Kick-off: open-counter coffee kiosk

Our operators run coffee points in stations, malls and office lobbies that they can't staff all day. They want an open-counter robotic coffee kiosk. The customer orders on a screen, and an arm makes the drink in full view, hot or iced, with a picture on the foam. We expect to build 100 a year.

Targets
- Floor patch 1.8 x 1.5 m, clear height 2.1 m. It is rolled into place and weighs at most 600 kg ready to serve.
- One 230 V single-phase socket, 3,500 W. The site has no water pipe or drain.
- Cups and water for 100 drinks of 0.3 L between visits, whether all are hot or all iced.
- Room for two finished drinks to wait, no higher than 1.0 m.
- The arm carries 1 kg where it holds the cup.
- No cage or glass round the counter. People come up on every side, so detection and stopping must reach PL d to ISO 13849-1.
- A 100 N push on any housing or screen above the counter leaves no lasting bend.
- A water leak is noticed and pumping stops before the site's floor gets wet.

Given
- Hot and cold cups: 380 mL, 90 mm rim, 60 mm foot, 100 mm tall, nesting 5 to 8 mm apart.
- The operators' machines (width x depth x height): brewer 330 x 510 x 605 mm, milk cooler 250 x 460 x 475 mm, foam printer 200 x 335 x 455 mm. Brewer and printer take the cup from the front, under an overhang.

Cost aim: 25,000 euros for parts and labour, without the operators' machines.

We have a general fabrication and machining shop with welding, coating and an assembly hall. Within reach are moulders, foundries, forges, extruders, printing bureaus, tube benders, gear cutters, thermoformers, woodworkers, electronics assemblers and the usual catalogue suppliers.

---

**What the cup has to get under**

The cup sets the layout. It drops from a stack, goes under ice, under the brewer's spout and under the print head, and ends where a customer can take it. The heaviest load is the 1 kg in the brief; a full cup weighs about 0.4 kg.

I put the operators' three machines side by side along the left edge. Their widths add up to 780 mm, so a hood 1,050 wide and 548 deep covers them, with the bean hopper standing through its roof. Cups and ice go on the right, two stands at the front, and the arm in the middle. The counter is 1,600 x 1,200 and 870 high, which puts the top of the stands at 890.

From the arm's axis the farthest place is the printer's tray, 493 across and 525 forward, or 720 mm. All the cup's heights lie within about 150 mm, so a SCARA is a real candidate. But the cup's axis in the printer is 135 mm behind the front face. A quill from above would need a long hook to get in there, and its links would sweep flat across an open counter. Six axes let the fingers come in level from any side: the forearm rolls to about +82 degrees at the brewer and -100 at the ice. The links are 250 and 335 long, with a 60 rise at the elbow. With 283 from wrist to cup, the straight reach is 250 + 340 + 283 = 873 mm.

I assume that a bought arm of this reach would take at least half of the 25,000 euros. So I build the arm from catalogue servos and strain wave reducers, with our own machined links.

**Torque, joint by joint**

I estimate the moving links at 10 kg, to be weighed on the first arm. Stretched out level with 1 kg:

- J2: 9.81 x (10 x 0.31 + 1 x 0.87) = 39 N m, against 40 rated and 82 peak. The reducer sets that limit, not the 200 W motor.
- J3: 9.81 x (5 x 0.25 + 1 x 0.62) = 18 N m, against 22.
- J4 and J5: 9.81 x (1.4 x 0.10 + 1 x 0.28) = 4.1 N m, against 5.4.
- J6: the held cup's weight lies about 30 mm off the axis at most, so 0.3 N m against 3.3.
- J1 stands upright and lifts nothing. Its 24 N m only accelerates the arm.

J2 to J5 have spring-applied brakes, because gravity can move them. Each reducer brings its own crossed-roller bearing; their tilting loads still have to be checked against the catalogue. The arm's foot has four M8, with 139 mm between pairs. J2's peak of 82 N m pulls 590 N on a pair. The foot stands on a 12 mm plate on two frame rails, 31 mm under the counter, so the 3 mm countertop carries none of it.

The upper link is milled from 6061 plate with all three seats bored in one set-up, which keeps J2 and J3 parallel. The bolted joints inside turret, elbow and forearm each get one round and one diamond dowel, so each piece can be reamed in its own jig.

The gripper's motor gives 0.3 N m on a pinion of 9 mm pitch diameter that drives two racks: 300 / 4.5 / 2 = 33 N a jaw before losses. The closed pads make a ring of 40 mm radius. The tapered cup has that radius 79 mm above its foot, so it hangs in the ring and doesn't rely on friction. Each finger moves 15 mm, which opens the tips to 95, wider than the rim.

**A hundred cups of either kind**

One stack per kind would be 99 x 8 = 792 mm tall at the widest nesting. With the dropper below and some 140 mm above it for room, lid and knob, it would end at about 2.15 m. Two tubes per kind hold 71 cups each at 7 mm pitch, 62 at 8 mm, and end at 1,850 with the lid's knobs.

The arm could pull cups through a brush ring, but tightly nested cups would come in pairs. I use five cams round each stack, turned together by a ring gear. One ledge carries the lowest rim, and a second enters above it and pushes that cup down. That makes 2,000 identical cams a year, enough to mould them in acetal with 1 degree of draft. The 400 ring gears are sintered in nylon.

A 100 N push at the tower's roof gives 96 N m at the counter. The tower's bolts are only 58 mm apart that way, so the push alone puts 1.7 kN on a pair. They go through to a 10 mm plate welded between two frame rails.

**Ice from below**

On the counter, an ice maker 400 x 430 x 500 would fill the arm's working space. I stand it in the cabinet and lift the ice with an auger inside a column. A 50 mm stainless spout falls from its head at 25 degrees. At 21 g a turn and 150 rpm it gives about 50 g/s, so 150 g takes 3 s. Then it runs back, so no ice melts in the tube.

**Water and mains in one cabinet**

The frame is 25 lengths of 40 x 40 x 2 tube. On a level floor each caster carries about 125 kg. On a bump two diagonal ones can take nearly all the weight, 250 kg each. With casters rated for 200 the kiosk could only roll and stand on even floors, and stations don't promise those, so ours are rated for 350 kg each. The front ones stand 600 mm from the middle and the rear ones 700, so at the 600 kg allowed a front one can take 600 x 700 / 1,300 = 323 kg. That puts the centre of mass in the middle; 74 mm toward that caster, of which the wheels' trail can take 35, uses up the 350, so its place must be worked out. Water cans, waste canister and grounds bin each come straight out through a rear door.

The floor tray is welded to the walls. Rims 15 mm high surround the air slots and the pumps, and leak sensors stop the pump. The tray's screw holes and its two front corners, where the front wall is cut away, would let water through. So the screws are set in silicone, and a welded lip as high as the rims closes each corner. The electrical plate is a roofed pan that turns its back on the wet bay and faces a locked door in the left wall. All mains passes a 30 mA breaker.

The arm's harness passes through the hollow J1 and J4 in guard tubes, and lies in loose coils round J2, J3 and J5. Leads and hoses elsewhere are tied to the frame.

**Making a hundred**

A hundred a year doesn't pay for press tools, so the skins are laser-cut, rolled or bent, welded and powder-coated. Pieces repeat where they can: both halves of the tower's head are one part, and so are the two long arm covers. Those covers come to 200 a year and get an aluminium mould. Apart from a flat ABS back for one of them, the other arm covers are sintered nylon, mostly 2.5 mm thick and open enough to shake the powder out.

**Order of building**

Frame and walls are welded and coated. Electrics and floor units go in while the top is open, then the counter goes on. The hood follows, and the machines slide in under it, brewer and printer against stop blocks. The arm is built from the base up, with the harness threaded before each cover. Column, droppers, tower head and tablet come last. For cleaning, the column's cap comes off by one screw and, with its leads disconnected, the ice lift pulls out upward. It is 978 mm long, so drawn straight up it needs about 2.4 m above the floor.

**Check against the brief**

- Floor patch: met with the doors shut. 1,600 of 1,800 wide and 1,285 of 1,500 deep, from the tablet's edge to the main switch's handle. Open rear doors reach about 0.6 m out from the wall.
- Height: met when shut, 1,850, and when cups are filled in; missed when the ice lift is cleaned. A tower lid in one piece would swing up to 2.16 m. It has two leaves, hinged at front and rear, which reach 1,827.5 + 151.5 = 1,979 mm. Cups go in from the right, between the open leaves, at most 20 at a time: 100 + 19 x 8 = 252 mm, where 270 are free. The ice lift needs about 2.4 m, so under a 2.1 m ceiling the kiosk has to be rolled out first. The lift must come apart in halves, with a cleanable joint in tube and auger to be worked out.
- Mass: not shown. 500 of the 600 kg is an estimate; the parts' masses must be added up, tubs included, and the kiosk weighed.
- Power: met. The circuits take 6.5 + 2.9 + 2.6 + 1.3 = 13.3 A, about 3,060 W of 3,500.
- Cups: the stock is met, 124 of each kind at the widest nesting. The two right-hand outlets, deep under the tower, drop all the hot cups. The arm's way to them isn't in the model yet; it must be worked out and tested.
- Water: 38 L is 126 drinks of 0.3 L before rinsing; to be tested.
- Two waiting drinks: met, at 890; the cups' rims end at 986, under 1,000.
- 1 kg payload: to be tested. With the estimated masses J2 needs 39 of its rated 40 N m at full stretch. No station needs that pose. Above 10.3 kg of links it takes a larger reducer.
- PL d: not shown, and to be tested. Only the scanners are specified to it; each whole chain, through safety relay, contactors and arm controller, must be calculated. Two scanners under the floor see feet, not a hand over the counter. They slow the arm when someone is near and stop it within arm's length, so a customer who lingers holds up the next drink. A stop field that beats a hand would, to ISO 13855, need 1,200 - 0.4 x 83 = 1,167 mm for the reach over its beam alone, and so stop the arm for anyone at the counter. The slow field is laid out that way instead: from the arm's reach outward, 1,167 mm plus 1,600 mm/s times the arm's measured slowing time. The scanners see about 1,970 mm past that reach, but only 1,780 behind the right rear caster, which shades one of them, so the time, with scanner's and controller's response, may be (1,780 - 1,167) / 1,600 = 0.38 s at most, less an allowance for the scanner's measuring error. With speed and force limited to PL d, a touch or squeeze by the slow arm must stay within ISO/TS 15066, to be measured.
- 100 N push: the tablet stand reaches 82 MPa, about 90 if pushed at the tablet's corner; its DC01 yields from 140. The tower's head sways an estimated 3.6 mm at 55 MPa, of 235 for S235. Both should spring back. The tower's foot, the floor and posts under its head, the lid's leaves and the bar between them, the counter sheet under the tablet, column, hood with its flap, ice spout and arm covers are to be tested.
- Leak: a hose leak in the cabinet is to be tested. On the counter nothing watches the brewer's hose; a leak sensor and a rim must be added there. A split can is missed: the tray holds only 8 mm up to the door sills, about 10 L round what stands on it, and a can holds 19. The water cans and the waste canister must each stand in a tub as tall as the canister, with a leak sensor in it and thin walls, as only 5 mm is free in places. Being wider than its canister, the tub holds all that runs out, on a sloping floor too. Under the door's lintel no canister can be lifted 350 mm out of its tub, so the two must come out together; how, and with what plug for the sensor, is to be worked out.
- Cost: not costed; parts and labour must be summed against the 25,000 euros before release. The home-built arm, repeated pieces and the absence of press tools serve it.

Two more points stay open. The milk bottle holds 1.3 L, 13 mL for each of a hundred drinks, so milk runs out first. The operators must say how much a visit has to cover. And the 0.3 mm edge break on the sheet parts needs a brush deburring machine; without one those edges stay square. Where a hand meets them they must then be broken by hand, which costs labour.

The model that follows still has the ice lift in one piece, canisters without tubs, no leak sensor or rim at the brewer, and no way for the arm to the hot cups. All four must be put right before we release it for building.

design.py (build123d, millimetres) builds the pieces and their assembly, and ends with product, the parts list, where each made piece names the folder of its shop programs. Its other words: bodies: what moves as one, the first standing still; joins: how the copies of a body hold; joints: a tree, each at 0 in the pose drawn; stops: copies that meet at the end of a range; couples: gears, screws, belts and cables; cables: drawn only; order: each copy with the way it comes from, and how far; show: about six seconds of the product at work; bends: pressed aside as the other moves; yearly: how many are made in a year; spec: the ratings, loads, sizes and flows of such a product; drives: what moves each axis; tools: tool points with their payload; tolerances: datums, sizes and fits that matter, by piece. Part 1 of 6:

FILE: design.py
"""Open-counter robotic coffee bar: cabinet, machine hood, cup tower, ice spout and a six-axis arm with a two-finger gripper."""
from collections import namedtuple
from functools import cache
from math import acos, atan2, cos, degrees, hypot, pi, radians, sin, tan

from build123d import *


# ---------------------------------------------------------------- cabinet
TOP = 870  # counter above the floor, with the casters
HALF_W, HALF_D = 800, 600
FRONT_R, REAR_R = 90, 60
TOP_T, SKIN_T, THIN_T = 3, 2, 1.5
EDGE_BREAK, PLAIN_HOLE = 0.3, 40  # cut edges that a hand meets are broken, a sheet's on both sides; round holes under that size stay square for screws, bushes and clinch nuts
UNDER_TOP = TOP - TOP_T
BAND_Z, SKIRT_Z = 765, 100  # lower edges of the edge band and of the walls
WALL_X, WALL_FRONT, WALL_REAR = 780, -545, 590
WALL_FRONT_R, WALL_REAR_R = 70, 20
PLINTH_FRONT, PLINTH_Z, PLINTH_END = -590, 200, -465  # lower fascia
SWEEP_RISE, SWEEP_ANGLE, SWEEP_R, SWEEP_AT = 220, 35, 250, 60  # the S curves of both fascias
SEAM_LEFT, SEAM_RIGHT, SEAM_REAR = -440, 500, 700  # butt welds, dressed flush
LED_W, LED_H = 12, 18
TUBE, TUBE_WALL, TUBE_R = 40, 2, 4  # frame
FRAME_X, FRAME_FRONT, FRAME_REAR, FRAME_Z = 730, -480, 540, 130  # tube centres
FRAME_MID = (FRAME_FRONT + FRAME_REAR) / 2
FRAME_TOP = UNDER_TOP - TUBE / 2
TRAY_Z = FRAME_Z + TUBE / 2
FLOOR = TRAY_Z + SKIN_T
BAY_X, TOWER_RAIL_X, STUD_Y, ARM_RAIL_X = 250, 560, 370, 150
TOWER_PLATE_L, TOWER_PLATE_T, TOWER_POSTS = 340, 10, [(TOWER_RAIL_X, -20), (FRAME_X, -145)]  # they take the tower's moment into the frame
CASTER_H, CASTER_PLATE_T, CASTER_HOLES, WHEEL_D, TRAIL = 100, 10, (70, 50), 75, 35
CASTERS = [(-600, -495, -150), (600, -495, -150), (-700, 525, -90), (700, 525, -90)]  # x, y, way of the trail
Door = namedtuple("Door", "width height middle sill lintel")
SIDE_DOOR, SIDE_DOOR_Y, DOOR_DEPTH, DOOR_LAP = Door(440, 550, 400, 190, 660), 560, 11, 20
REAR_DOOR, SERVICE_DOOR = Door(520, 590, 440, 160, 720), Door(580, 590, 440, 160, 720)  # they pass the ice maker, and each tank in a lane of its own
REAR_DOORS_X, MULLION_X = (85, -575), 45  # hinge edges of the right and the left rear door, and the post between them
PANEL_DOOR_Y, PANEL_POST = FRAME_MID - SERVICE_DOOR.width / 2, 300  # in the left wall, before the breakers and between two posts
RIB_W, RIB_L, RIB_T = WALL_REAR - SKIN_T - FRAME_REAR - TUBE / 2, 688, 3  # ribs tie the walls to the frame beside and over each door
REAR_JAMBS, REAR_LINTELS, SIDE_JAMB, SIDE_LINTEL = (-600, MULLION_X, 618), (-350, 350), 100, 220  # their places
LOCK_EDGE, LOCK_SCREWS, DOOR_PIVOT, DOOR_HINGE_Z, DOOR_SWING = 35, 50, 6, 190, 110
PEG_D, PEG_L, PEG_EDGE, PEG_GAP = 8, 20, 60, 2  # pegs close under the lintel keep a shut door on its pins
DOOR_EARTH, SILL_EARTHS, COUNTER_EARTH = (-60, -150), [(5, 22)] * 3 + [(-30, 22)], (-640, 400)  # studs: on a door, on the floor by its hinges, under the counter
FANS, FAN_HOLES, FAN_T = [(-360, 680), (440, 680)], 105, 38  # in the left wall
STOP_AT, RESET_AT, INLET_AT, SWITCH_AT = (660, 710), (660, 630), (-680, 260), (-680, 600)  # in the rear wall
WALL_BOXES = [STOP_AT, INLET_AT, SWITCH_AT]
FRONT_STOP_AT, FRONT_STOP_L = (315, -335), 45  # on the open counter to the left of the tablet, in sight and reach from the stands and the ordering place
SCANNERS, SCANNER, SCANNER_HOLES = [(0, -250), (20, 215)], (80, 80, 95), 50  # back to back under the floor; each sees behind the casters that shade the other
SCANNER_WAYS = [(-12, -184), (12, -184)]
RIM, AIR_RIM_AT, PUMP_RIM_AT = (490, 270, 15), (0, -300), (45, 40)  # welded rims, higher than the rear door sills, round the air slots and round the pumps
DUCT_AT, DUCT, DUCT_SEAL, DUCT_SQUEEZE = (422, 560), (236, 180), 10, 3  # the ice maker's hot air leaves through the right rear door
LIGHT_WAYS = [(-650, PLINTH_Z + 6), (-650, BAND_Z - 9)]  # behind the light strips

# ---------------------------------------------------------------- on the counter
HOOD_AT, HOOD_W, HOOD_HALF, HOOD_H, HOOD_R = (-785, -5), 548, 525, 578, 50
HOOD_FLANGE, NOTCH_X, NOTCH_Z, NOTCH_RIM = 25, 470, 430, 20
HOOD_EARTH = (-395, 60)  # stud inside its end wall
HOOD_SCREWS = [(x, y * (HOOD_HALF - 14)) for x in (105, 385) for y in (-1, 1)]
BEAM, BEAM_X = (40, 15), 500  # under the open edge of the roof
FLAP_T, FLAP_HINGES, FLAP_SWING, FLAP_STUD = 5, (-340, 0, 340), 109, (-509, 442)
HINGE_L, HINGE_LEAF, HINGE_HOLES, HINGE_ROW, HINGE_GAP = 70, 22, (-25, 0, 25), 14, 3.5
FLAP_X, FLAP_Z = HOOD_W + HINGE_GAP, HOOD_H - THIN_T - 1  # hinge axis
PRINTER_AT, BREWER_AT, COOLER_AT = (-390, -375), (-240, -18), (-295, 360)
HOPPER_X, HOPPER = -390, (170, 190)  # bean lid, from the brewer's front
TRAY_LIFT = 130
GROUNDS_AT, GROUNDS_D, MILK_WAY = (-473, 40), 100, (-65, 350)
COOLER_PIVOT, COOLER_SWING = (-4, 84), 103
MACHINE_STOPS = [(-602, -430), (-602, -320), (-560, -278), (-762, -128), (-762, 92), (-450, -193)]  # printer and brewer go back to their taught places
GUIDE_AT, GUIDE_SCREWS, GUIDE_WAY = (-218, -330), [(0, 24), (0, 62)], (0, 43)
STANDS, STAND_D, STAND_H, STAND_SCREW = [(20, -520), (230, -520)], 126, 20, 40
CUP_RIM, CUP_FOOT, CUP_H, RIM_H, RIM_PITCH, STACK_CUPS = 90, 60, 100, 2.5, 7, 70  # 380 mL cup; the droppers part cups that nest 5 to 8 apart
TABLET_AT, TABLET_TILT, TABLET = (578, -555), 45, (330, 228, 22)
TABLET_RISE, TABLET_SLOPE, TABLET_STAND_W, TABLET_SOLE, VESA = 104, 130, 198, 150, 75
TABLET_MID = 57  # along the slope, from the bend
TABLET_SCREWS = [(-70, 136), (70, 136)]
COLUMN_AT, COLUMN_X, COLUMN_Y, COLUMN_H, GUSSET = (640, 210), 65, 70, 517, (80, 150)
COLUMN_SCREWS, COLUMN_WAYS = [(-40, -45), (-40, 45), (125, -35), (125, 35)], [(48, 50), (48, -50), (0, -58)]
LIFT_D, LIFT_BORE, LIFT_TOP, LIFT_WELL, LIFT_FLATS, LIFT_MOTOR = 60, 56, 468, 250, 50, (64, 42)  # the ice lift stands in the ice maker's bin
AUGER_D, AUGER_SHAFT, AUGER_PITCH, AUGER_TURNS = 54, 16, 45, 19  # 21 g a turn at 150 rpm
ICE_D, ICE_R, ICE_SLOPE, ICE_REACH, ICE_MOUTH, ICE_DROP = 50, 100, 25, 180, 285, 20  # the spout falls all the way from the lift's head
ICE_OUTLET = ICE_MOUTH + ICE_DROP + ICE_R * tan(radians(90 - ICE_SLOPE) / 2) + ICE_REACH * tan(radians(ICE_SLOPE))  # where its line meets the lift's axis
ICE_STUB, ICE_SPIGOT, ICE_HOSE_D, CLIP_W, LAGGING_D, LAGGING_TOP, ICE_SLOT = 75, 25, 58, 12, 86, 385, (70, 362)
DRAIN_AT, DRAIN_H, DRAIN_SCREW = (COLUMN_AT[0] - ICE_REACH, COLUMN_AT[1]), 125, 32

# ---------------------------------------------------------------- cup tower
TOWER_AT, TOWER_X, TOWER_Y, TOWER_R = (545, -145), 165, 200, 45
FOOT_X, FOOT_R, FOOT_H, LIP_Z = 230, 25, 368, 315
ARCH_X, ARCH_R = -15, 163
ARCH_Z = LIP_Z - ARCH_R
SOLE_T, SHELF_T, TOWER_BOLTS = 10, 4, [(x, y) for x in (92, 150) for y in (-150, 150)]
SOLE_SCREWS, CHUTE_SENSOR_ANGLES = [(y, SOLE_T / 2) for y in (-160, 160)], (-50, 180, 0, 180)
HEAD_FOOT, HEAD_FLOOR, HEAD_TOP, WINDOW_DEPTHS = FOOT_H + 0.5, 416, 960, (115, 70)  # windows: front and rear
HEAD_MIDDLE = (HEAD_FOOT + HEAD_TOP - THIN_T) / 2
HATCH_X, LID_BAR, LID_Y, LID_SWING, KNOB_Y = 143, 18, 162, 106, 32  # the lid's two leaves meet over a bar in the roof
LID_Z, LIGHT_X = HEAD_TOP - THIN_T - 1, 153
HEAD_T = 4  # the windows leave two flat webs; at this thickness 100 N at the roof sways them 3.6, at 55 MPa
LID_LEDGE = (240, 42)  # length and width; it lies under the bar and carries both leaves
TUBES = [(x, y) for y in (-90, 90) for x in (-88, 88)]
TUBE_D, TUBE_BORE, TUBE_TOP, CHUTE_Z = 100, 94, 870, 270
PLATE_T, DROPPER_GAP = 3, 30  # dropper
DECK = FOOT_H - DROPPER_GAP  # top of the lower plate
RING_TEETH, CAM_TEETH, CAMS = 105, 18, 5  # module 1
CAM_R = (RING_TEETH + CAM_TEETH) / 2
CAM_JOURNAL, DROPPER_SHAFT, DROPPER_FLAT = 9, 6, 1.5
LEDGE_Z, CUP_RELEASE, CUP_FALL = 10.5, 160, 75  # the lowest rim lies here; at that turn of the cams it is free, and the chute leads it so far
HOME_ANGLE, HOME_SENSOR, HOME_GAP, HOME_HOLES = 236, (8, 18, 18), 1, 11  # a sensor sees the nose of one cam's upper ledge when the dropper is at rest
BEAM_DIP = 60  # each chute's sensor looks down past the waiting cup, into the one that the fingers have caught
DROPPER_POSTS = [(0, -140), (0, 140), (-135, 0), (135, 0)]
HEAD_POSTS = [(x, y) for x in (-110, 110) for y in (-181, 181)]
DROPPER_MOTOR, DROPPER_MOTOR_HOLES, TRUNK_WAY, JUNCTION_AT = (22, 72), 8.5, (116, 0), (70, 0)  # gear motor with encoder: diameter and length

# ---------------------------------------------------------------- arm
ARM_AT = (103, 150)
SHOULDER_Z, UPPER_ARM, ELBOW_RISE, FOREARM, WRIST, CUP_REACH = 210, 250, 60, 335, 130, 153
DISC_D, DISC_T, DISC_OPENING, TAPE_T = 390, 8, 350, 1
ARM_PLATE_T = 12
FOOT_Z = FRAME_TOP - TUBE / 2 + ARM_PLATE_T - TOP  # the mounting face lies under the counter
BASE_D, BASE_WALL, BASE_TOP, FOOT_D, FOOT_T, FOOT_PCD = 175, 6, 112, 216, 12, 196
J1_FACE, DECK_T, TURRET_T = 116, 10, 14
BARREL_R, BARREL_X, DRUM_R, DRUM_X, SHELL = 72, 88, 70, 37, 3
J2_FACE, CHEEK_T, CHEEK_FOOT = 67, 12, [(x, y) for x in (47, 59) for y in (-21, 21)]
DOWEL_D, DOWEL_L, CHEEK_DOWELS, FOOT_PINS = 4, 16, [(73, -20), (73, 20)], [(-FOOT_PCD / 2, 0), (FOOT_PCD / 2, 0)]
CAP_SCREWS, SKIRT_SCREWS, SKIRT_FLAT = [(-46, 20), (46, 20)], 40, -64
ZERO_MARK_D, ZERO_MARK_ANGLE = 10, 22
KNEE, LINK_R, LINK_X, FORK_X = (65, 130), 55, 91, 42  # the upper arm bows backward through KNEE
NECK, NECK_SCREWS, KNEE_PCD, J3_BELT = (32, 14), [(30, 78), (64, 58)], 79, hypot(KNEE[0], UPPER_ARM - KNEE[1])
TONGUE_SEAM, TONGUE_FOOT = 80, KNEE[1] - 11  # the right shell ends square, so many degrees from the fork's line and at that height in front; the left one's tongue goes on from there
KNEE_ANGLE = degrees(atan2(UPPER_ARM - KNEE[1], -KNEE[0]))
HUB_X, LINK_PLATE_X, PAD_X = (17, 33), (48, 60), 63  # upper link
ELBOW_X, ELBOW_FRONT, THIN_SHELL = 41, -120, 2.5
J3_FACE, J4_FACE, J5_FACE, J6_FACE, PLATE = 35, -121, 8, -120, 10
ROLL_SCREWS, NOSE_SCREWS, TAIL_SCREWS = [(30, z) for z in (0, 10, 20)], [(-9, -7), (9, -7)], [(30, -8), (30, 8)]
ROLL_DOWELS, ELBOW_WAY_D, WRIST_WAY_D, WRIST_WAYS = [(30, -8.5), (30, 28.5)], 64, 66, [(-22, -4.5), (-22, 4.5)]  # the ways are the harness's
FOREARM_R, FOREARM_X, FOREARM_SPAN, WRIST_GAP, WRIST_ROOM = 42, 68, 170, 32, 65
FOREARM_END = FOREARM + J4_FACE
FOREARM_SCREWS, FOREARM_DOWELS = [(FOREARM_END - 22, z) for z in (-13, 0, 13)], [(FOREARM_END - 30.5, z) for z in (-15, 15)]
BELT_COVER_SCREWS = [(y, z) for y in (32, 150) for z in (-31, 31)]
CABLE_COVER_SCREWS = [(y, z) for y in (78, 165) for z in (-31, 31)]
WRIST_D, WRIST_NECK, WRIST_ROOF, WRIST_STEP, J6_MOTOR_Z, PLUG_Z, TONGUE_TOP = 61, 56, -30, -43, -90, -110, 22
TOOL_D, TOOL_PCD, TOOL_PILOT = 50, 31.5, 20  # ISO 9409-1-31.5-4-M5
GRIPPER_H, RACK_H, GRIP_MODULE, GRIP_TEETH, STROKE = 40, 7, 0.5, 18, 15  # the finger tips open to 95, wider than the cup's rim
GRIP_FACE, GRIP_SPIGOT, GRIP_STEP, GRIP_SEAM, GRIP_LID_T = -30, 47, 1.5, 0.2, 4  # the jaw guide seats on the body's face, clear of its rim
GRIP_MOTOR_D, GRIP_MOTOR_L, GRIP_PILOT, GRIP_SHAFT, GRIP_FLAT, GRIP_MOTOR_PCD = 20, 26, 7, 3, 1, 14
JAW_L, JAW_BACK, JAW_RIB, JAW_RIB_H, JAW_PLAY, JAW_NECK = 39, 15.5, 6, 1.5, 0.12, (-6, 4)  # each jaw runs between a wall and the middle rib
TOOL_LEAD_R, TOOL_LEAD_ANGLE = 20.5, 135  # where the gripper's leads pass the flange
KEY_X, KEY_ANGLE, KEY_WAY = 50.5, 150, (118, 30)  # way of the teach key's lead
FINGER_T, FINGER_W, FINGER_IN, FINGER_OUT, FINGER_TIP, PAD_T = 10.5, 10, 41.5, 48, -38, 1.5
LUG_BACK, FINGER_ROOT, FINGER_SCREWS = 9.5, -51, [(5, -56), (5, -72)]
LID_SCREWS, JAW_GUIDE_SCREWS = [(0, -20), (0, 20)], [(x, y) for x in (-8, 8) for y in (-18.7, 18.7)]
PLAY, DRAFT = 0.04, 1  # the play comes off every pilot; draft of the mouldings

# Strain wave units and servo motors at catalogue sizes
Reducer = namedtuple("Reducer", "od pcd screw body out out_pcd out_screw spigot pilot bore shaft front flange tail")
SIZE_20_HOLLOW = Reducer(93, 82, 5, 72, 58, 44, 5, 30, 60, 21, 30, 26, 8, 25)
SIZE_20 = SIZE_20_HOLLOW._replace(bore=14, shaft=22, tail=0)
SIZE_17 = Reducer(79, 71, 4, 62, 49, 36, 4, 24, 48, 14, 20, 25, 8, 18)
SIZE_14 = Reducer(73, 65, 4, 56, 42, 31, 4, 20, 42, 14, 20, 23, 7, 25)
SIZE_11 = Reducer(40, 45, 3, 38, 30, 14, 3, 7, 30, 6, 11, 16, 5, 0)
SPIGOT_H = 2.5  # of each unit's output
Servo = namedtuple("Servo", "frame length pcd screw pilot shaft reach sockets")  # sockets: (side as an angle, distance behind the mounting face)
SERVO_200_BRAKE = Servo(60, 100, 70, 5, 50, 14, 30, ((90, 13),))
SERVO_100 = Servo(40, 72, 46, 4, 30, 8, 25, ((270, 63),))
SERVO_100_BRAKE = SERVO_100._replace(length=105, sockets=((90, 54), (0, 96)))
SERVO_50_BRAKE = SERVO_100._replace(length=90, sockets=((0, 30), (270, 54)))
SERVO_30 = Servo(38, 55, 45, 3, 30, 6, 15, ((180, 33),))
GUARD_FLANGE_D, GUARD_FLANGE_T, GUARD_END_PLAY, HUB_WAY_D = 19.5, 1, 0.4, 16  # J4's guard tube lies with its flange under a shoulder of the forearm hub
J1_GUARD_FLANGE_D = 26  # J1's guard tube hangs by its flange on the output's spigot
SOCKET, SHAFT_KEY, KEY_SEAT, END_WEB = (16, 18), (5, 14), 3, 2  # width and length; J2's key is DIN 6885 A 5 x 5 x 14
BELT_PITCH, BELT_W, PULLEY_W, PULLEY_SEATS = 3, 9, 13, (11.5, 14, 11.5, 11.5)  # seats: from the motor's face
INPUT_FLAT, INPUT_FLAT_L = 0.5, 14  # depth and length of the flat on each reducer's input shaft, for the pulley's set screw
SHORT_BELT, J5_BELT, BRACKET_H, BRACKET_SCREWS = 50, 105, 26, [(-20, 6), (20, 6)]
DECK_Z = J1_FACE - SIZE_20_HOLLOW.front - SIZE_20_HOLLOW.flange
ROLL_Y = J4_FACE + SIZE_14.front + SIZE_14.flange
FOREARM_PLATE_X = J5_FACE + SIZE_14.front + SIZE_14.flange
J3_MOTOR_X = PAD_X - 5

# ---------------------------------------------------------------- in the cabinet
PANEL, PANEL_Z, PANEL_STUDS = (556, -250, 270), 490, [(x, y) for x in (-PANEL_POST, PANEL_POST) for y in (-220, 220)]  # width, lower and upper edge
PANEL_DEPTH, PANEL_FLANGE, PANEL_ROOF, PANEL_ROOF_FALL = 112, 47, 140, 3
PANEL_X = TUBE / 2 - FRAME_X + PANEL_DEPTH
RAIL_Y, RAIL_L, RAIL_SCREWS, EARTH_AT = 150, 540, (-262, -135, 62, 262), (300, -285)
BOARD, BOARD_HOLES, BOARD_AT, BOARD_LIFT = (140, 90), [(x, y) for x in (-65, -22, 65) for y in (-40, 40)], (170, -10), 15
PANEL_UNITS = {"Computer": ((-140, -20), (200, 130, 55)), "Router": ((160, -160), (110, 80, 30)), "Mains filter": ((-160, -170), (110, 55, 45))}
FLOOR_UNITS = {"Ice maker": ((500, 245), (400, 430, 500)), "Arm controller": ((470, -250), (330, 360, 200)), "Water pump": ((40, 40), (110, 200, 120)),
               "Water filter": ((210, 105), (110, 110, 330)), "Syrup pump": ((-118, -25), (90, 110, 100))}
UNIT_RISE, UNIT_EAR, ARM_PLUG_AT, ARM_PLUG_H = 20, 12, (400, -150), 75
SYRUP_PUMP_PITCH, ICE_TOP, CONTROLLER_TOP = 130, FLOOR + FLOOR_UNITS["Ice maker"][1][2], FLOOR + FLOOR_UNITS["Arm controller"][1][2]
WATER_AT, WASTE_AT, BIN_AT, SYRUP_AT = [(-303, 390), (197, 390)], (-115, 375), (GROUNDS_AT[0], 120), [(350, 535), (460, 535)]  # each comes straight out by a rear door
WATER, WATER_NECK, WATER_H, WAND_CAP, COUPLING_H, FLOAT_PLUG_AT, BIN = (170, 350, 350), 120, 385, 20, 45, (-21, 0), (150, 320, 300)
LEAKS, LEAK_H = [(200, -30), (-300, 100)], 12  # inside the pumps' rim, and between the tanks and the electrics
WASTE, WASTE_NECK, WASTE_NECK_AT, DRAINS_Z, DRAINS_PCD = (190, 380, 350), 100, (WASTE_AT[0], 460), 590, 50  # the drains end 46 over the neck: an air gap
GLANDS = [(x, y) for y in (-365, -400) for x in (-695, -660, -625)]  # one for each lead to the hood, all clear of the electrical plate
TABLET_WAY, TOWER_WAY = (690, -405), (763, -145)  # leads through the counter
HOSE_WAY, DRAIN_WAY = (-450, 210), (-510, 210)  # hoses pass it over the wet bay
HOOD_WAY_D, WAY_D, LIGHT_WAY_D, TOWER_WAY_D, WALL_WAY_D, GLAND_WAY_D = 36, 12, 10, 20, 24, 16.3
BOARD_TERMINALS = [(-52, 36), (-52, -36), (0, 36), (22, 36), (34, 36), (46, 36), (56, 20), (56, 10), (56, 0), (10, -36), (24, -36), (38, -36)]
CABLE_BEND = 3.3  # diameters

CLEAR = {2: 2.4, 2.5: 2.9, 3: 3.4, 4: 4.5, 5: 5.5, 6: 6.6, 8: 9}
PITCH = {2: 0.4, 2.5: 0.45, 3: 0.5, 4: 0.7, 5: 0.8, 6: 1, 8: 1.25}
HEAD = {2: 3.8, 2.5: 4.5, 3: 5.5, 4: 7, 5: 8.5, 6: 10, 8: 13}
CLINCH = {4: (7.9, 5.4), 5: (8.7, 6.4)}  # body and shank of the self-clinching nuts
CUT, KEEP = Mode.SUBTRACT, Mode.INTERSECT
WAY = {"x": Vector(1, 0, 0), "y": Vector(0, 1, 0), "z": Vector(0, 0, 1)}
O = (0, 0)


# ================================================================ sketches and features
# Across "x" a point is (y, z), across "y" it is (x, z), across "z" it is (x, y).
def plane(axis, at):
    return {"x": Plane.YZ.offset(at), "y": Plane.XZ.offset(-at), "z": Plane.XY.offset(at)}[axis]


def aim(axis, sign, at, point=O, spin=0):
    """A place whose own z points along that axis."""
    across = plane(axis, at)
    return Plane(across.from_local_coords(point), across.x_dir, WAY[axis] * sign).location * Rot(Z=spin)


def polar(r, angle, centre=O):
    return centre[0] + r * cos(radians(angle)), centre[1] + r * sin(radians(angle))


def ring(pcd, count, start=0, centre=O):
    return [polar(pcd / 2, start + 360 * k / count, centre) for k in range(count)]


def grid(width, height, centre=O):
    return [(centre[0] + u * width / 2, centre[1] + v * height / 2) for u in (-1, 1) for v in (-1, 1)]


def shifted(points, by):
    return [(u + by[0], v + by[1]) for u, v in points]


def rect(u0, u1, v0, v1, r=0):
    with BuildSketch() as s:
        with Locations(((u0 + u1) / 2, (v0 + v1) / 2)):
            RectangleRounded(u1 - u0, v1 - v0, r) if r else Rectangle(u1 - u0, v1 - v0)
    return s.sketch


def rects(width, height, points, r=0, angle=0):
    with BuildSketch() as s:
        with Locations(*points):
            RectangleRounded(width, height, r, rotation=angle) if r else Rectangle(width, height, rotation=angle)
    return s.sketch


def discs(d, points=(O,)):
    with BuildSketch() as s:
        with Locations(*points):
            Circle(d / 2)
    return s.sketch


def slots(d, travel, points, angle=0):
    with BuildSketch() as s:
        with Locations(*points):
            SlotCenterToCenter(travel, d, rotation=angle)
    return s.sketch


def path(points):
    """Edges along (u, v) or (u, v, corner radius)."""
    corners, edges = [Vector(p[0], p[1]) for p in points], []
    last = corners[0]
    for before, here, after, p in zip(corners, corners[1:], corners[2:], points[1:]):
        back, on, r = (before - here).normalized(), (after - here).normalized(), p[2] if len(p) > 2 else 0
        half = acos(back.dot(on)) / 2
        start, end = here + back * r / tan(half), here + on * r / tan(half)
        if (start - last).length > 1e-6:
            edges.append(Edge.make_line(last, start))
        if r:
            edges.append(Edge.make_three_point_arc(start, here + (back + on).normalized() * (r / sin(half) - r), end))
        last = end
    return edges + [Edge.make_line(last, corners[-1])]


def face(edges):
    with BuildSketch() as s:
        make_face(edges)
    return s.sketch


def outline(*points):
    """A closed outline through (u, v) or (u, v, corner radius)."""
    start = ((points[0][0] + points[-1][0]) / 2, (points[0][1] + points[-1][1]) / 2)
    return face(path([start, *points, start]))


def strip(points, t):
    """The section of a bent sheet that lies to the left of the line through points."""
    ways = [(Vector(*b[:2]) - Vector(*a[:2])).normalized() for a, b in zip(points, points[1:])]
    other = []
    for p, a, b in zip(points, [ways[0], *ways], [*ways, ways[-1]]):
        q = Vector(*p[:2]) + WAY["z"].cross(a + b) * t / (1 + a.dot(b))
        other.append((q.X, q.Y, *([p[2] - t if a.cross(b).Z > 0 else p[2] + t] if len(p) > 2 else [])))
    return face([*path(points), *path([points[-1], other[-1]]), *path(other[::-1]), *path([other[0], points[0]])])


def hull(*circles):
    """The taut outline round circles (u, v, r), given anticlockwise."""
    pairs, edges = list(zip(circles, circles[1:] + circles[:1])), []
    normals = [degrees(atan2(b[1] - a[1], b[0] - a[0]) - acos((a[2] - b[2]) / hypot(b[0] - a[0], b[1] - a[1]))) for a, b in pairs]
    for (a, b), here, after in zip(pairs, normals, normals[1:] + normals[:1]):
        edges.append(Edge.make_line(polar(a[2], here, a), polar(b[2], here, b)))
        edges.append(Edge.make_three_point_arc(*(polar(b[2], here + (after - here) % 360 * k / 2, b) for k in range(3))))
    return face(edges)


def sector(r0, r1, a0, a1, centre=O):
    arc = lambda r, a, b: Edge.make_three_point_arc(*(polar(r, t, centre) for t in (a, (a + b) / 2, b)))
    spoke = lambda a: Edge.make_line(polar(r0, a, centre), polar(r1, a, centre))
    return face([spoke(a0), arc(r1, a0, a1), spoke(a1), arc(r0, a1, a0)])


def hexagon(flats):
    return outline(*ring(flats / cos(radians(30)), 6))


def gear(module, teeth, backlash):
    """A 20 degree involute wheel with a tooth on its u axis."""
    r = module * teeth / 2
    base, tip, root = r * cos(radians(20)), r + module, r - 1.25 * module
    involute = lambda q: tan(acos(min(base / q, 1))) - acos(min(base / q, 1))
    half = lambda q: degrees((pi * module / 2 - backlash) / (2 * r) + involute(r) - involute(q))
    low, edges = max(base, root), []
    for k in range(teeth):
        a = 360 * k / teeth
        for side in (-1, 1):
            edges.append(Edge.make_three_point_arc(*(polar(q, a + side * half(q)) for q in (low, r, tip))))
            if root < base:
                edges.append(Edge.make_line(polar(root, a + side * half(low)), polar(low, a + side * half(low))))
        edges.append(Edge.make_line(polar(tip, a - half(tip)), polar(tip, a + half(tip))))
        edges.append(Edge.make_line(polar(root, a + half(low)), polar(root, a + 360 / teeth - half(low))))
    return face(edges)


def slab(axis, sketch, a, b, mode=Mode.ADD):
    """Extrudes a sketch from a to b along the axis."""
    return extrude(plane(axis, min(a, b)) * sketch, amount=abs(b - a), dir=WAY[axis], mode=mode)


def soft(axis, sketch, a, b, r, ends=(0, -1)):
    """A body like slab, with rounded edges at those ends."""
    with BuildPart() as p:
        slab(axis, sketch, a, b)
        fillet([e for end in ends for e in p.faces().sort_by(Axis((0, 0, 0), WAY[axis]))[end].edges()], r)
    return p.part


def block(x0, x1, y0, y1, z0, z1, r=0, mode=Mode.ADD):
    return slab("z", rect(x0, x1, y0, y1, r), z0, z1, mode)


def rod(axis, d, a, b, points=(O,), mode=Mode.ADD):
    return slab(axis, discs(d, points), a, b, mode)


def holes(axis, d, a, b, points=(O,)):
    return rod(axis, d, a, b, points, CUT)


def tapped(axis, size, mouth, depth, points=(O,)):
    """Blind threads, with the tap drill three pitches deeper; depth has the sign of the way in."""
    holes(axis, size, mouth, mouth + depth, points)
    holes(axis, size - PITCH[size], mouth, mouth + depth * (1 + 3 * PITCH[size] / abs(depth)), points)


def counterbored(axis, size, mouth, seat, end, points):
    holes(axis, CLEAR[size], mouth, end, points)
    holes(axis, HEAD[size] + 1, mouth, seat, points)


def turned(*points, mode=Mode.ADD):
    """Revolves a section (radius, z) about z."""
    return revolve(Plane.XZ * outline(*points), Axis.Z, mode=mode)


def lead_in(axis, d, mouth, sign, point=O, size=0.5):
    """A chamfer at the mouth of a bore; sign is the way out."""
    with Locations(aim(axis, sign, mouth, point)):
        Cone(d / 2 - 0.1, d / 2 + size, size + 0.1, align=(Align.CENTER, Align.CENTER, Align.MAX), mode=CUT)


def break_edges(sheet, t, size):
    """Chamfers the edges where the cut faces of a sheet meet its two skins; size 0 leaves it as the laser cuts it."""
    if size:
        narrow = lambda f: 2 * f.area < t * sum(e.length for e in f.edges())
        cut, skin = [{e for f in sheet.faces() if narrow(f) == kind for e in f.edges()} for kind in (True, False)]
        chamfer([e for e in sheet.edges() if e in cut and e in skin and not (e.is_closed and e.length < pi * PLAIN_HOLE)], size)


def cover_bosses(axis, size, seat_on, outward, skin, points):
    """Pillars for screws, from a face out to the skin."""
    for point in points:
        with BuildPart() as pillar:
            rod(axis, HEAD[size] + 4, seat_on, seat_on + outward * 150, [point])
            add(skin, mode=KEEP)
        add(pillar.part)


# ================================================================ cabinet
def sweep_line(z_from, z_to):
    run = SWEEP_RISE / tan(radians(SWEEP_ANGLE))
    return [(-900, z_from), (SWEEP_AT - run / 2, z_from, SWEEP_R), (SWEEP_AT + run / 2, z_to, SWEEP_R), (900, z_to)]


def above(z_from, z_to):
    return outline((-900, 1000), *sweep_line(z_from, z_to), (900, 1000))


def plan(x, front, rear, front_r, rear_r, inset=0):
    x, front, rear, front_r, rear_r = x - inset, front + inset, rear - inset, front_r - inset, rear_r - inset
    return outline((-x, front, front_r), (x, front, front_r), (x, rear, rear_r), (-x, rear, rear_r))


def counter_plan(inset=0):
    return plan(HALF_W, -HALF_D, HALF_D, FRONT_R, REAR_R, inset)


def wall_plan(inset=0):
    return plan(WALL_X, WALL_FRONT, WALL_REAR, WALL_FRONT_R, WALL_REAR_R, inset)


def over_fascia_edge(drop=0):
    with BuildPart() as p:
        slab("y", above(BAND_Z - drop, BAND_Z - SWEEP_RISE - drop), -700, 700)
        slab("x", above(BAND_Z - SWEEP_RISE - drop, BAND_Z - drop), -850, 850, KEEP)
    return p.part


def square_tube(length, w=TUBE, h=TUBE):
    with BuildPart() as p:
        slab("z", rects(w, h, [O], TUBE_R), -length / 2, length / 2)
        slab("z", rects(w - 2 * TUBE_WALL, h - 2 * TUBE_WALL, [O], TUBE_R - TUBE_WALL), -length / 2, length / 2, CUT)
    return p.part


def make_long_rail():
    return square_tube(2 * FRAME_X + TUBE)


def make_cross_rail():
    with BuildPart() as p:
        add(square_tube(FRAME_REAR - FRAME_FRONT - TUBE))
        holes("y", 10, -TUBE, 0, [(0, -STUD_Y), (0, STUD_Y)])  # for the counter's studs; they vent the others
        holes("y", 18, 0, TUBE, [(0, -STUD_Y), (0, STUD_Y)])
    return p.part


def make_post():
    return square_tube(FRAME_TOP - TUBE / 2 - FLOOR)


def make_arm_rail():
    return square_tube(FRAME_REAR - FRAME_FRONT + TUBE)


def make_caster_plate():
    with BuildPart() as p:
        block(-55, 55, -45, 45, 0, CASTER_PLATE_T, 8)
        holes("z", 8, 0, CASTER_PLATE_T, grid(*CASTER_HOLES))
    return p.part


def make_arm_plate():
    with BuildPart() as p:
        block(-ARM_RAIL_X - 10, ARM_RAIL_X + 10, -130, 130, -ARM_PLATE_T, 0, 10)
        holes("z", 120, -ARM_PLATE_T, 0)
        holes("z", 8, -ARM_PLATE_T, 0, ring(FOOT_PCD, 4, 45))
        holes("z", 5, -ARM_PLATE_T, 0, FOOT_PINS)
    return p.part


def make_tower_plate():
    """About the tower's middle; it lies under the counter from rail to rail."""
    with BuildPart() as p:
        block(TOWER_RAIL_X + TUBE / 2 - TOWER_AT[0], FRAME_X - TUBE / 2 - TOWER_AT[0], -TOWER_PLATE_L / 2, TOWER_PLATE_L / 2, -TOWER_PLATE_T, 0, 5)
        holes("z", CLEAR[8], -TOWER_PLATE_T, 0, TOWER_BOLTS)
    return p.part


*DRAIN_ENDS, LEVEL_AT = ring(DRAINS_PCD, 4, 225, WASTE_NECK_AT)  # brewer, drain cup, ice maker; level sensor


def make_drain_bracket():
    """It hangs from the rear rail, and holds the three drains and the level sensor over the waste tank's neck."""
    (x, y), back = WASTE_NECK_AT, FRAME_REAR - TUBE / 2 - PLATE_T
    with BuildPart() as p:
        slab("x", strip([(back, UNDER_TOP - 7), (back, DRAINS_Z, PLATE_T), (y - 40, DRAINS_Z)], PLATE_T), x - 40, x + 40)
        holes("z", GLAND_WAY_D, DRAINS_Z - PLATE_T, DRAINS_Z, DRAIN_ENDS)
        holes("z", 12.3, DRAINS_Z - PLATE_T, DRAINS_Z, [LEVEL_AT])
    return p.part


def unit_feet(size, centre=O):
    """A narrow unit has its ears at the sides, a wide one at front and rear."""
    w, d = size[:2]
    return grid(w + 2 * UNIT_EAR, d - 50, centre) if w < 200 else grid(w - 60, d + 2 * UNIT_EAR, centre)


FLOOR_SCREWS = [q for at, size in FLOOR_UNITS.values() for q in unit_feet(size, at)] + shifted(unit_feet(*FLOOR_UNITS["Syrup pump"][::-1]), (0, SYRUP_PUMP_PITCH))


SCANNER_SCREWS = [q for at in SCANNERS for q in grid(SCANNER_HOLES, SCANNER_HOLES, at)]


def make_floor_tray(edge=EDGE_BREAK):
    with BuildPart() as p:
        slab("z", wall_plan(SKIN_T), 0, SKIN_T)
        holes("z", CLINCH[5][1], 0, SKIN_T, FLOOR_SCREWS)
        holes("z", CLEAR[5], 0, SKIN_T, SCANNER_SCREWS)
        holes("z", LIGHT_WAY_D, 0, SKIN_T, SCANNER_WAYS)
        slab("z", slots(12, 168, shifted([(x, y) for x in (-136, 136) for y in range(-110, 111, 22)], AIR_RIM_AT)), 0, SKIN_T, CUT)  # air for the condenser and the fans
        break_edges(p.part, SKIN_T, edge)
    return p.part


def half_frame(width, height, t, length):
    """Two sides of a rectangle; the same piece, turned half round, shuts it."""
    x, y = width / 2, height / 2
    with BuildPart() as p:
        slab("z", strip([(t - x, -y), (x, -y, 2 * t), (x, y)], t), 0, length)
    return p.part


def make_tray_rim():
    return half_frame(*RIM[:2], SKIN_T, RIM[2])


def make_tray_corner():
    """A lip that closes the tray where the front wall is cut away; turned a quarter, it fits the other corner."""
    r = WALL_FRONT_R - SKIN_T
    with BuildPart() as p:
        slab("z", strip([(0, r + 20), (0, 0, r), (r + 20, 0)], SKIN_T), 0, RIM[2])
    return p.part


def make_wall_rib():
    with BuildPart() as p:
        slab("z", rects(RIB_L, RIB_W, [O]), -RIB_T / 2, RIB_T / 2)
    return p.part


def door_opening(door, hinge, way):
    return rect(*sorted((hinge + way * DOOR_LAP, hinge + way * (door.width - DOOR_LAP))), door.sill, door.lintel, 10)


def make_front_wall(edge=EDGE_BREAK):
    with BuildPart() as p:
        line = [(-WALL_X, SEAM_LEFT), (-WALL_X, WALL_FRONT, WALL_FRONT_R), (WALL_X, WALL_FRONT, WALL_FRONT_R), (WALL_X, WALL_REAR, WALL_REAR_R), (SEAM_REAR, WALL_REAR)]
        slab("z", strip(line, SKIN_T), SKIRT_Z, UNDER_TOP)
        corner = WALL_X - WALL_FRONT_R - 10  # the lower fascia takes the place of both corners
        block(-HALF_W, -corner, -HALF_D, PLINTH_END, 0, PLINTH_Z, mode=CUT)
        block(corner, HALF_W, -HALF_D, PLINTH_END, 0, PLINTH_Z + SWEEP_RISE, mode=CUT)
        slab("x", door_opening(SIDE_DOOR, SIDE_DOOR_Y, -1), WALL_X - 5, WALL_X + 5, CUT)
        holes("y", LIGHT_WAY_D, WALL_FRONT - 5, WALL_FRONT + 5, LIGHT_WAYS)
        break_edges(p.part, SKIN_T, edge)
    return p.part


def make_rear_wall(edge=EDGE_BREAK):
    with BuildPart() as p:
        slab("z", strip([(SEAM_REAR, WALL_REAR), (-WALL_X, WALL_REAR, WALL_REAR_R), (-WALL_X, SEAM_LEFT)], SKIN_T), SKIRT_Z, UNDER_TOP)
        rear, left = (WALL_REAR - 5, WALL_REAR + 5), (-WALL_X - 5, -WALL_X + 5)
        for door, x in zip((REAR_DOOR, SERVICE_DOOR), REAR_DOORS_X):
            slab("y", door_opening(door, x, 1), *rear, CUT)
        slab("x", door_opening(SERVICE_DOOR, PANEL_DOOR_Y, 1), *left, CUT)
        holes("y", WALL_WAY_D, *rear, WALL_BOXES)
        holes("y", CLEAR[4], *rear, [q for at in WALL_BOXES for q in ring(48, 2, 0, at)])
        holes("y", 16.2, *rear, [RESET_AT])
        for at in FANS:
            slab("x", slots(7, 83, shifted([(0, 11 * k) for k in range(-4, 5)], at)), *left, CUT)
            holes("x", CLEAR[4], *left, grid(FAN_HOLES, FAN_HOLES, at))
        break_edges(p.part, SKIN_T, edge)
    return p.part


def make_lower_fascia(edge=EDGE_BREAK):
    with BuildPart() as p:
        slab("z", strip([(-WALL_X, PLINTH_END), (-WALL_X, PLINTH_FRONT, FRONT_R), (WALL_X, PLINTH_FRONT, FRONT_R), (WALL_X, PLINTH_END)], SKIN_T), SKIRT_Z, TOP)
        slab("y", above(PLINTH_Z, PLINTH_Z + SWEEP_RISE), -700, 0, CUT)
        break_edges(p.part, SKIN_T, edge)
    return p.part


def make_ledge():
    with BuildPart() as p:
        slab("y", strip(sweep_line(PLINTH_Z, PLINTH_Z + SWEEP_RISE)[::-1], SKIN_T), -HALF_D, PLINTH_END - 40)
        slab("z", plan(WALL_X, PLINTH_FRONT, WALL_REAR, FRONT_R, WALL_REAR_R, SKIN_T), 0, TOP, KEEP)
        slab("z", wall_plan(), 0, TOP, CUT)
    return p.part


def make_upper_fascia(edge=EDGE_BREAK):
    with BuildPart() as p:
        slab("z", strip([(-HALF_W, SEAM_LEFT), (-HALF_W, -HALF_D, FRONT_R), (HALF_W, -HALF_D, FRONT_R), (HALF_W, SEAM_RIGHT)], SKIN_T), SKIRT_Z, UNDER_TOP)
        add(over_fascia_edge(), mode=KEEP)
        break_edges(p.part, SKIN_T, edge)
    return p.part


def make_edge_band(edge=EDGE_BREAK):
    with BuildPart() as p:
        slab("z", strip([(HALF_W, SEAM_RIGHT), (HALF_W, HALF_D, REAR_R), (-HALF_W, HALF_D, REAR_R), (-HALF_W, SEAM_LEFT)], SKIN_T), BAND_Z, UNDER_TOP)
        break_edges(p.part, SKIN_T, edge)
    return p.part


def make_soffit():
    with BuildPart() as p:
        slab("y", strip(sweep_line(BAND_Z, BAND_Z - SWEEP_RISE), SKIN_T), -HALF_D, SEAM_LEFT)
        slab("z", counter_plan(SKIN_T), 0, TOP, KEEP)
        slab("z", wall_plan(-2), 0, TOP, CUT)
    return p.part


STAND_SCREWS = [q for at in STANDS for q in ring(2 * STAND_SCREW, 2, 0, at)]
DRAIN_SCREWS = ring(2 * DRAIN_SCREW, 2, 0, DRAIN_AT)
COUNTER_NUTS = shifted(HOOD_SCREWS, HOOD_AT) + shifted(GUIDE_SCREWS, GUIDE_AT) + shifted(COLUMN_SCREWS, COLUMN_AT) + shifted(TABLET_SCREWS, TABLET_AT)
GROMMETS = [HOSE_WAY, DRAIN_WAY]
LEAD_WAYS = [TABLET_WAY, TOWER_WAY, *shifted([GUIDE_WAY], GUIDE_AT), *shifted(COLUMN_WAYS, COLUMN_AT)]


def make_countertop(edge=EDGE_BREAK):
    with BuildPart() as p:
        slab("z", counter_plan(), -TOP_T, 0)
        for d, points in ((DISC_OPENING, [ARM_AT]), (LAGGING_D + 2, [COLUMN_AT]), (30, [DRAIN_AT]), (14, STANDS), (HOOD_WAY_D, GROMMETS), (WAY_D, LEAD_WAYS),
                          (GROUNDS_D + 2, [GROUNDS_AT]), (11, shifted(TOWER_BOLTS, TOWER_AT)), (CLEAR[6], STAND_SCREWS + DRAIN_SCREWS), (6, COUNTER_NUTS),
                          (GLAND_WAY_D, GLANDS), (22.3, [FRONT_STOP_AT])):
            holes("z", d, -TOP_T, 0, points)
        break_edges(p.part, TOP_T, edge)
    return p.part


def make_upper_light():
    with BuildPart() as p:
        slab("z", wall_plan(-LED_W), SKIRT_Z, TOP)
        slab("z", wall_plan(), SKIRT_Z, TOP, CUT)
        block(-HALF_W, HALF_W, SIDE_DOOR_Y, 700, 0, TOP, mode=CUT)
        add(over_fascia_edge(LED_H), mode=KEEP)
        add(over_fascia_edge(0.5), mode=CUT)
    return p.part


def make_lower_light():
    with BuildPart() as p:
        slab("y", strip(sweep_line(PLINTH_Z, PLINTH_Z + SWEEP_RISE), LED_W), -HALF_D, PLINTH_END - 55)
        slab("z", wall_plan(-LED_H), 0, TOP, KEEP)
        slab("z", wall_plan(), 0, TOP, CUT)
    return p.part


def door_pan(door, edge=0):
    """A shallow pan, hinged on its right at x = 0; the wall is at y = 0."""
    with BuildPart() as p:
        r, half, gap = 2 * THIN_T, door.height / 2, 2 * THIN_T + 1
        slab("z", strip([(-door.width, -1), (-door.width, -DOOR_DEPTH, r), (0, -DOOR_DEPTH, r), (0, -1)], THIN_T), gap - half, half - gap)
        slab("x", strip([(-1, half), (-DOOR_DEPTH, half, r), (-DOOR_DEPTH, -half, r), (-1, -half)], THIN_T), gap - door.width, -gap)
        holes("y", 20.5, -DOOR_DEPTH, 0, [(LOCK_EDGE - door.width, 0)])
        holes("y", CLEAR[4], -DOOR_DEPTH, 0, ring(2 * LOCK_SCREWS, 2, 90, (LOCK_EDGE - door.width, 0)))
        break_edges(p.part, THIN_T, edge)
    return p.part


def make_side_door(edge=EDGE_BREAK):
    return door_pan(SIDE_DOOR, edge)


DUCT_ON_DOOR = (REAR_DOORS_X[0] - DUCT_AT[0], DUCT_AT[1] - REAR_DOOR.middle)
ICE_REAR = FLOOR_UNITS["Ice maker"][0][1] + FLOOR_UNITS["Ice maker"][1][1] / 2
DUCT_L = WALL_REAR + DOOR_DEPTH - THIN_T - (ICE_REAR + DUCT_SEAL - DUCT_SQUEEZE)


def make_rear_door(edge=EDGE_BREAK):
    with BuildPart() as p:
        add(door_pan(REAR_DOOR))
        slab("y", slots(8, 98, shifted([(x, 12 * k) for x in (-57, 57) for k in range(-6, 7)], DUCT_ON_DOOR)), -DOOR_DEPTH, 0, CUT)
        break_edges(p.part, THIN_T, edge)
    return p.part


def make_service_door(edge=EDGE_BREAK):
    return door_pan(SERVICE_DOOR, edge)


def make_air_duct():
    """It swings with the door, which is pushed home by hand against the soft seal round the condenser's outlet and then locked."""
    return half_frame(*DUCT, THIN_T, DUCT_L)


def make_duct_seal():
    with BuildPart() as p:
        slab("z", rects(*[v + 18 for v in DUCT], [O]), 0, DUCT_SEAL)
        slab("z", rects(*[v - 22 for v in DUCT], [O]), 0, DUCT_SEAL, CUT)
    return p.part


def make_door_hinge():
    """The pin of a weld-on, lift-off hinge with stop dogs."""
    with BuildPart() as p:
        rod("z", 10, -35, -4)
        block(-4, 4, 0, DOOR_PIVOT, -35, -4.5)
        slab("z", sector(2, 5, DOOR_SWING / 2, 180), -4, 0)
        rod("z", 5, -4, 20)
    return p.part


def make_door_hinge_knuckle():
    with BuildPart() as p:
        rod("z", 10, 0, 35)
        block(-DOOR_PIVOT, 0, -2, 4, 0.5, 35)
        slab("z", sector(2, 5, 180, 360 - DOOR_SWING / 2), -3.9, 0)
        holes("z", 5.1, -4, 22)
    return p.part


def make_door_peg():
    with BuildPart() as p:
        turned((0, 0), (PEG_D / 2, 0), (PEG_D / 2, PEG_L - 1), (PEG_D / 2 - 1, PEG_L), (0, PEG_L))
    return p.part


def make_lock():
    with BuildPart() as p:
        add(soft("z", rect(-14, 14, -65, 65, 6), 0, 8, 2, [-1]))
        block(-8, 8, -42, -14, 4, 8, 3, CUT)
        rod("z", 20, -10, 0)
        holes("z", 12.1, -10, 8)
        holes("z", 16.1, 4, 8)
        holes("z", 4, 0, 7.2, ring(2 * LOCK_SCREWS, 2, 90))
    return p.part


def make_lock_barrel():
    with BuildPart() as p:
        rod("z", 16, 4.05, 9)
        rod("z", 12, -10.05, 4.05)
        rod("z", 15, -DOOR_DEPTH - SKIN_T - 0.3, -10.05)
        block(-3.25, 3.25, -3.25, 3.25, -DOOR_DEPTH - SKIN_T - 3.2, -11)
        block(-0.8, 0.8, -4, 4, 5, 9, mode=CUT)
        holes("z", 4, -17, -6)
    return p.part


def make_lock_cam():
    with BuildPart() as p:
        slab("z", hull((0, 0, 10), (32, 0, 8)), -PLATE_T, 0)
        block(-3.35, 3.35, -3.35, 3.35, -PLATE_T, 0, mode=CUT)
    return p.part


def make_caster():
    with BuildPart() as p:
        block(-46, 46, -36, 36, -4, 0, 8)
        holes("z", CLEAR[8], -4, 0, grid(*CASTER_HOLES))
        rod("z", 56, -10, -4)
        rod("z", 14, -18, -10)
        rod("z", 22, -21, -18)
    return p.part


def make_caster_fork():
    with BuildPart() as p:
        axle = WHEEL_D / 2 - CASTER_H
        rod("z", 60, -17.9, -10.1)
        for side in (-1, 1):
            slab("y", outline((-22, -14), (-16, -34, 10), (TRAIL - 6, axle - 12, 10), (TRAIL + 16, axle - 4, 10), (24, -14)), side * 17, side * 21)
        rod("y", 10, -24, 24, [(TRAIL, axle)])
        block(TRAIL - 84, TRAIL + 12, 21, 25, axle - 6, axle + 8)  # brake lever
        block(TRAIL - 100, TRAIL - 72, -10, 32, axle + 8, axle + 12, 4)
        holes("z", 14.1, -18, -10)
    return p.part

def make_caster_wheel():
    with BuildPart() as p:
        add(soft("y", discs(WHEEL_D), -15, 15, 6))
        rod("y", 22, -16.9, 16.9)
        holes("y", 10.1, -17, 17)
    return p.part


# ================================================================ hood and drink machines
def hood_line(inset=0):
    y = HOOD_HALF - inset
    return [(y, HOOD_H - inset, HOOD_R - inset), (-y, HOOD_H - inset, HOOD_R - inset)]


HOPPER_AT = (BREWER_AT[0] + HOPPER_X - HOOD_AT[0], BREWER_AT[1] - HOOD_AT[1])


def make_hood(edge=EDGE_BREAK):
    with BuildPart() as p:
        y, r = HOOD_HALF, 2 * THIN_T
        slab("x", strip([(y - HOOD_FLANGE, 0), (y, 0, r), *hood_line(), (-y, 0, r), (HOOD_FLANGE - y, 0)], THIN_T), 0, HOOD_W)
        slab("y", outline((NOTCH_X, -10), (700, -10), (700, NOTCH_Z), (NOTCH_X, NOTCH_Z, HOOD_R)), -y - 5, y + 5, CUT)
        roof = (HOOD_H - 5, HOOD_H + 5)
        slab("z", rects(HOPPER[0] + 6, HOPPER[1] + 6, [HOPPER_AT], 23), *roof, CUT)
        holes("z", CLEAR[4], *roof, [(FLAP_X - HINGE_ROW, h + k) for h in FLAP_HINGES for k in HINGE_HOLES])
        holes("z", CLEAR[6], -5, 5, HOOD_SCREWS)
        break_edges(p.part, THIN_T, edge)
    return p.part


def make_hood_rim(edge=EDGE_BREAK):
    """The return round the notch of each side wall."""
    with BuildPart() as p:
        slab("y", strip([(NOTCH_X, 2 * THIN_T), (NOTCH_X, NOTCH_Z, HOOD_R), (HOOD_W, NOTCH_Z)], THIN_T), -NOTCH_RIM / 2, NOTCH_RIM / 2)
        break_edges(p.part, THIN_T, edge)
    return p.part


def make_hood_beam():
    return square_tube(2 * (HOOD_HALF - HOOD_R), *BEAM)


def make_hood_end(edge=EDGE_BREAK):
    with BuildPart() as p:
        y = HOOD_HALF - THIN_T
        slab("x", outline((-y, THIN_T, THIN_T), (y, THIN_T, THIN_T), *hood_line(THIN_T)), 0, THIN_T)
        slab("x", slots(8, 120, [(u, v) for u in (-180, 0, 180, 360) for v in range(380, 480, 20)]), 0, THIN_T, CUT)
        break_edges(p.part, THIN_T, edge)
    return p.part


def make_flap():
    with BuildPart() as p:
        slab("x", outline((-HOOD_HALF, NOTCH_Z, 6), (HOOD_HALF, NOTCH_Z, 6), *hood_line()), 0, FLAP_T)
        slab("x", rects(HINGE_L + 2, 12, [(y, HOOD_H) for y in FLAP_HINGES]), 0, FLAP_T, CUT)
        holes("x", CLEAR[5], 0, FLAP_T, [(h + k, FLAP_Z - HINGE_ROW) for h in FLAP_HINGES for k in HINGE_HOLES])  # room for the acrylic to grow
        holes("x", CLEAR[4], 0, FLAP_T, [FLAP_STUD])
    return p.part


def hinge_leaf(knuckles, side):
    with BuildPart() as p:
        block(3.2, HINGE_LEAF, -1, 1, -HINGE_L / 2, HINGE_L / 2)
        for a, b in knuckles:
            rod("z", 6, a, b)
            block(0, 4, -1, 1, a, b)
        rod("y", 8, 0, 3 * side, [(HINGE_ROW, z) for z in HINGE_HOLES])
        holes("y", 4, -3, 3, [(HINGE_ROW, z) for z in HINGE_HOLES])
    return p.part


def make_hinge():
    with BuildPart() as p:
        add(hinge_leaf([(-HINGE_L / 2, -15.1), (15.1, HINGE_L / 2)], -1))
        rod("z", 3, -20, 20)
    return p.part


def make_hinge_leaf():
    with BuildPart() as p:
        add(hinge_leaf([(-15, 15)], 1))
        holes("z", 3.1, -20, 20)
    return p.part


def make_stop_block():
    with BuildPart() as p:
        block(-12, 12, -12, 12, 0, 24, 2)
    return p.part


def make_knob():
    with BuildPart() as p:
        turned((0, 0), (5, 0), (5, 10), (10, 14), (10, 20, 2), (0, 20))
        holes("z", 4, 0, 9)
    return p.part


def make_flap_stud():
    with BuildPart() as p:
        add(soft("z", discs(14), 0, 8, 3, [-1]))
        holes("z", 4, 0, 6)
    return p.part


def make_printer():
    """Foot and head of the foam printer, about the cup's axis."""
    with BuildPart() as p:
        add(soft("z", rect(-200, 92, -85, 85, 10), 0, 40, 3, [-1]))
        block(-180, 93, -65, 65, 0, 8, mode=CUT)  # it stands on a runner at each side
        block(-200, -150, -85, 85, 40, 320)
        add(soft("z", rect(-200, 128, -100, 100, 25), 320, 455, 8))
        block(100, 128, -100, 100, 320, 455, mode=CUT)
        turned((0, 262), (30, 262), (52, 272), (52, 320), (0, 320))  # nose of the print head
        slab("x", rects(1, 44, [(-65, 20), (65, 20)]), 91, 93, CUT)  # seams between the runners and the foot
    return p.part


def make_printer_column():
    with BuildPart() as p:
        block(-150, -75, -95, 95, 40, 320, 8)
        block(-76, 20, 70, 95, 40, 320, 4)
        holes("z", 106, 250, 320)
        block(-110, -70, -15, 15, 50, 240, mode=CUT)
        rod("z", 8, 40, 320, [(20, 89)])  # bead down the front edge
    return p.part


def make_printer_screen():
    with BuildPart() as p:
        slab("x", rect(-104, 104, 320, 450, 8), 100, 135)
    return p.part


def make_printer_tray():
    with BuildPart() as p:
        rod("z", 104, 62, 98)
        holes("z", 92, 95, 98)
        block(-109.9, -40, -14.9, 14.9, 50, 110)
        block(-70, -30, -16, 16, 98, 110, mode=CUT)
    return p.part


def make_cup_guide():
    """It leads the cup to the printer's tray and carries the sensor that sees it there."""
    with BuildPart() as p:
        slab("y", outline((-18, 0), (22, 0), (22, 107, 4), (-105, 107, 4), (-105, 75, 4), (-18, 75, 4)), -10, 10)
        slab("y", outline((-15, 4), (19, 4), (19, 104), (-102, 104), (-102, 78), (-15, 78)), -7, 10, CUT)  # hollow at the back
        block(-18, 22, 10, 75, 0, 25)
        block(-12, 17, 18, 68, 4, 25, 3, CUT)
        rod("z", 14, 4, 25, GUIDE_SCREWS)
        holes("z", CLEAR[5], 0, 25, GUIDE_SCREWS)
        holes("z", 8, 0, 4, [GUIDE_WAY])
        block(16, 23, 32, 54, 8, 16, mode=CUT)  # window
    return p.part


def make_guide_sensor():
    with BuildPart() as p:
        block(-15, 20, 14, 72, 25, 72, 3)
        counterbored("z", 5, 72, 32, 25, GUIDE_SCREWS)
    return p.part


def make_brewer():
    """A bean-to-cup machine; its front is at x = 0."""
    with BuildPart() as p:
        add(soft("z", rect(-510, -140, -163, 163, 20), 0, 556, 8, [-1]))
        block(-150, -30, -163, 163, 330, 556, 12)
        block(-150, -72, -135, 135, 0, 87, 6)
        slab("z", rects(*[v - 9 for v in HOPPER], [(HOPPER_X, 0)], 15.5), 546, 556, CUT)
        holes("z", GROUNDS_D + 14, 0, 20, [(GROUNDS_AT[0] - BREWER_AT[0], GROUNDS_AT[1] - BREWER_AT[1])])  # outlet of the spent grounds
    return p.part


def make_brewer_screen():
    with BuildPart() as p:
        slab("x", rect(-161, 161, 342, 500, 8), -30, -2)
    return p.part


def make_brewer_spout():
    with BuildPart() as p:
        block(-140, -55, -45, 45, 290, 330, 10)
        rod("z", 12, 275, 290, [(-75, -12), (-75, 12)])
        slab("x", rect(-130, 90, 135, 290, 10), -140, -138)  # splash plate
        slab("x", slots(5, 55, [(35, z) for z in (160, 180, 200)]), -140, -138, CUT)  # its vents
        block(-139, -137, -130, 90, 239, 241, mode=CUT)  # seam of its upper panel
        slab("x", rect(-160, 160, 330, 342), -30, 0)
        block(-60, -25, -45, 45, 322, 330)
    return p.part


def make_drip_tray():
    with BuildPart() as p:
        block(-140, 0, -158, 158, 87, 127, 6)
        slab("z", slots(6, 95, [(-68, y) for y in range(-135, 136, 18)]), 122, 127, CUT)
    return p.part
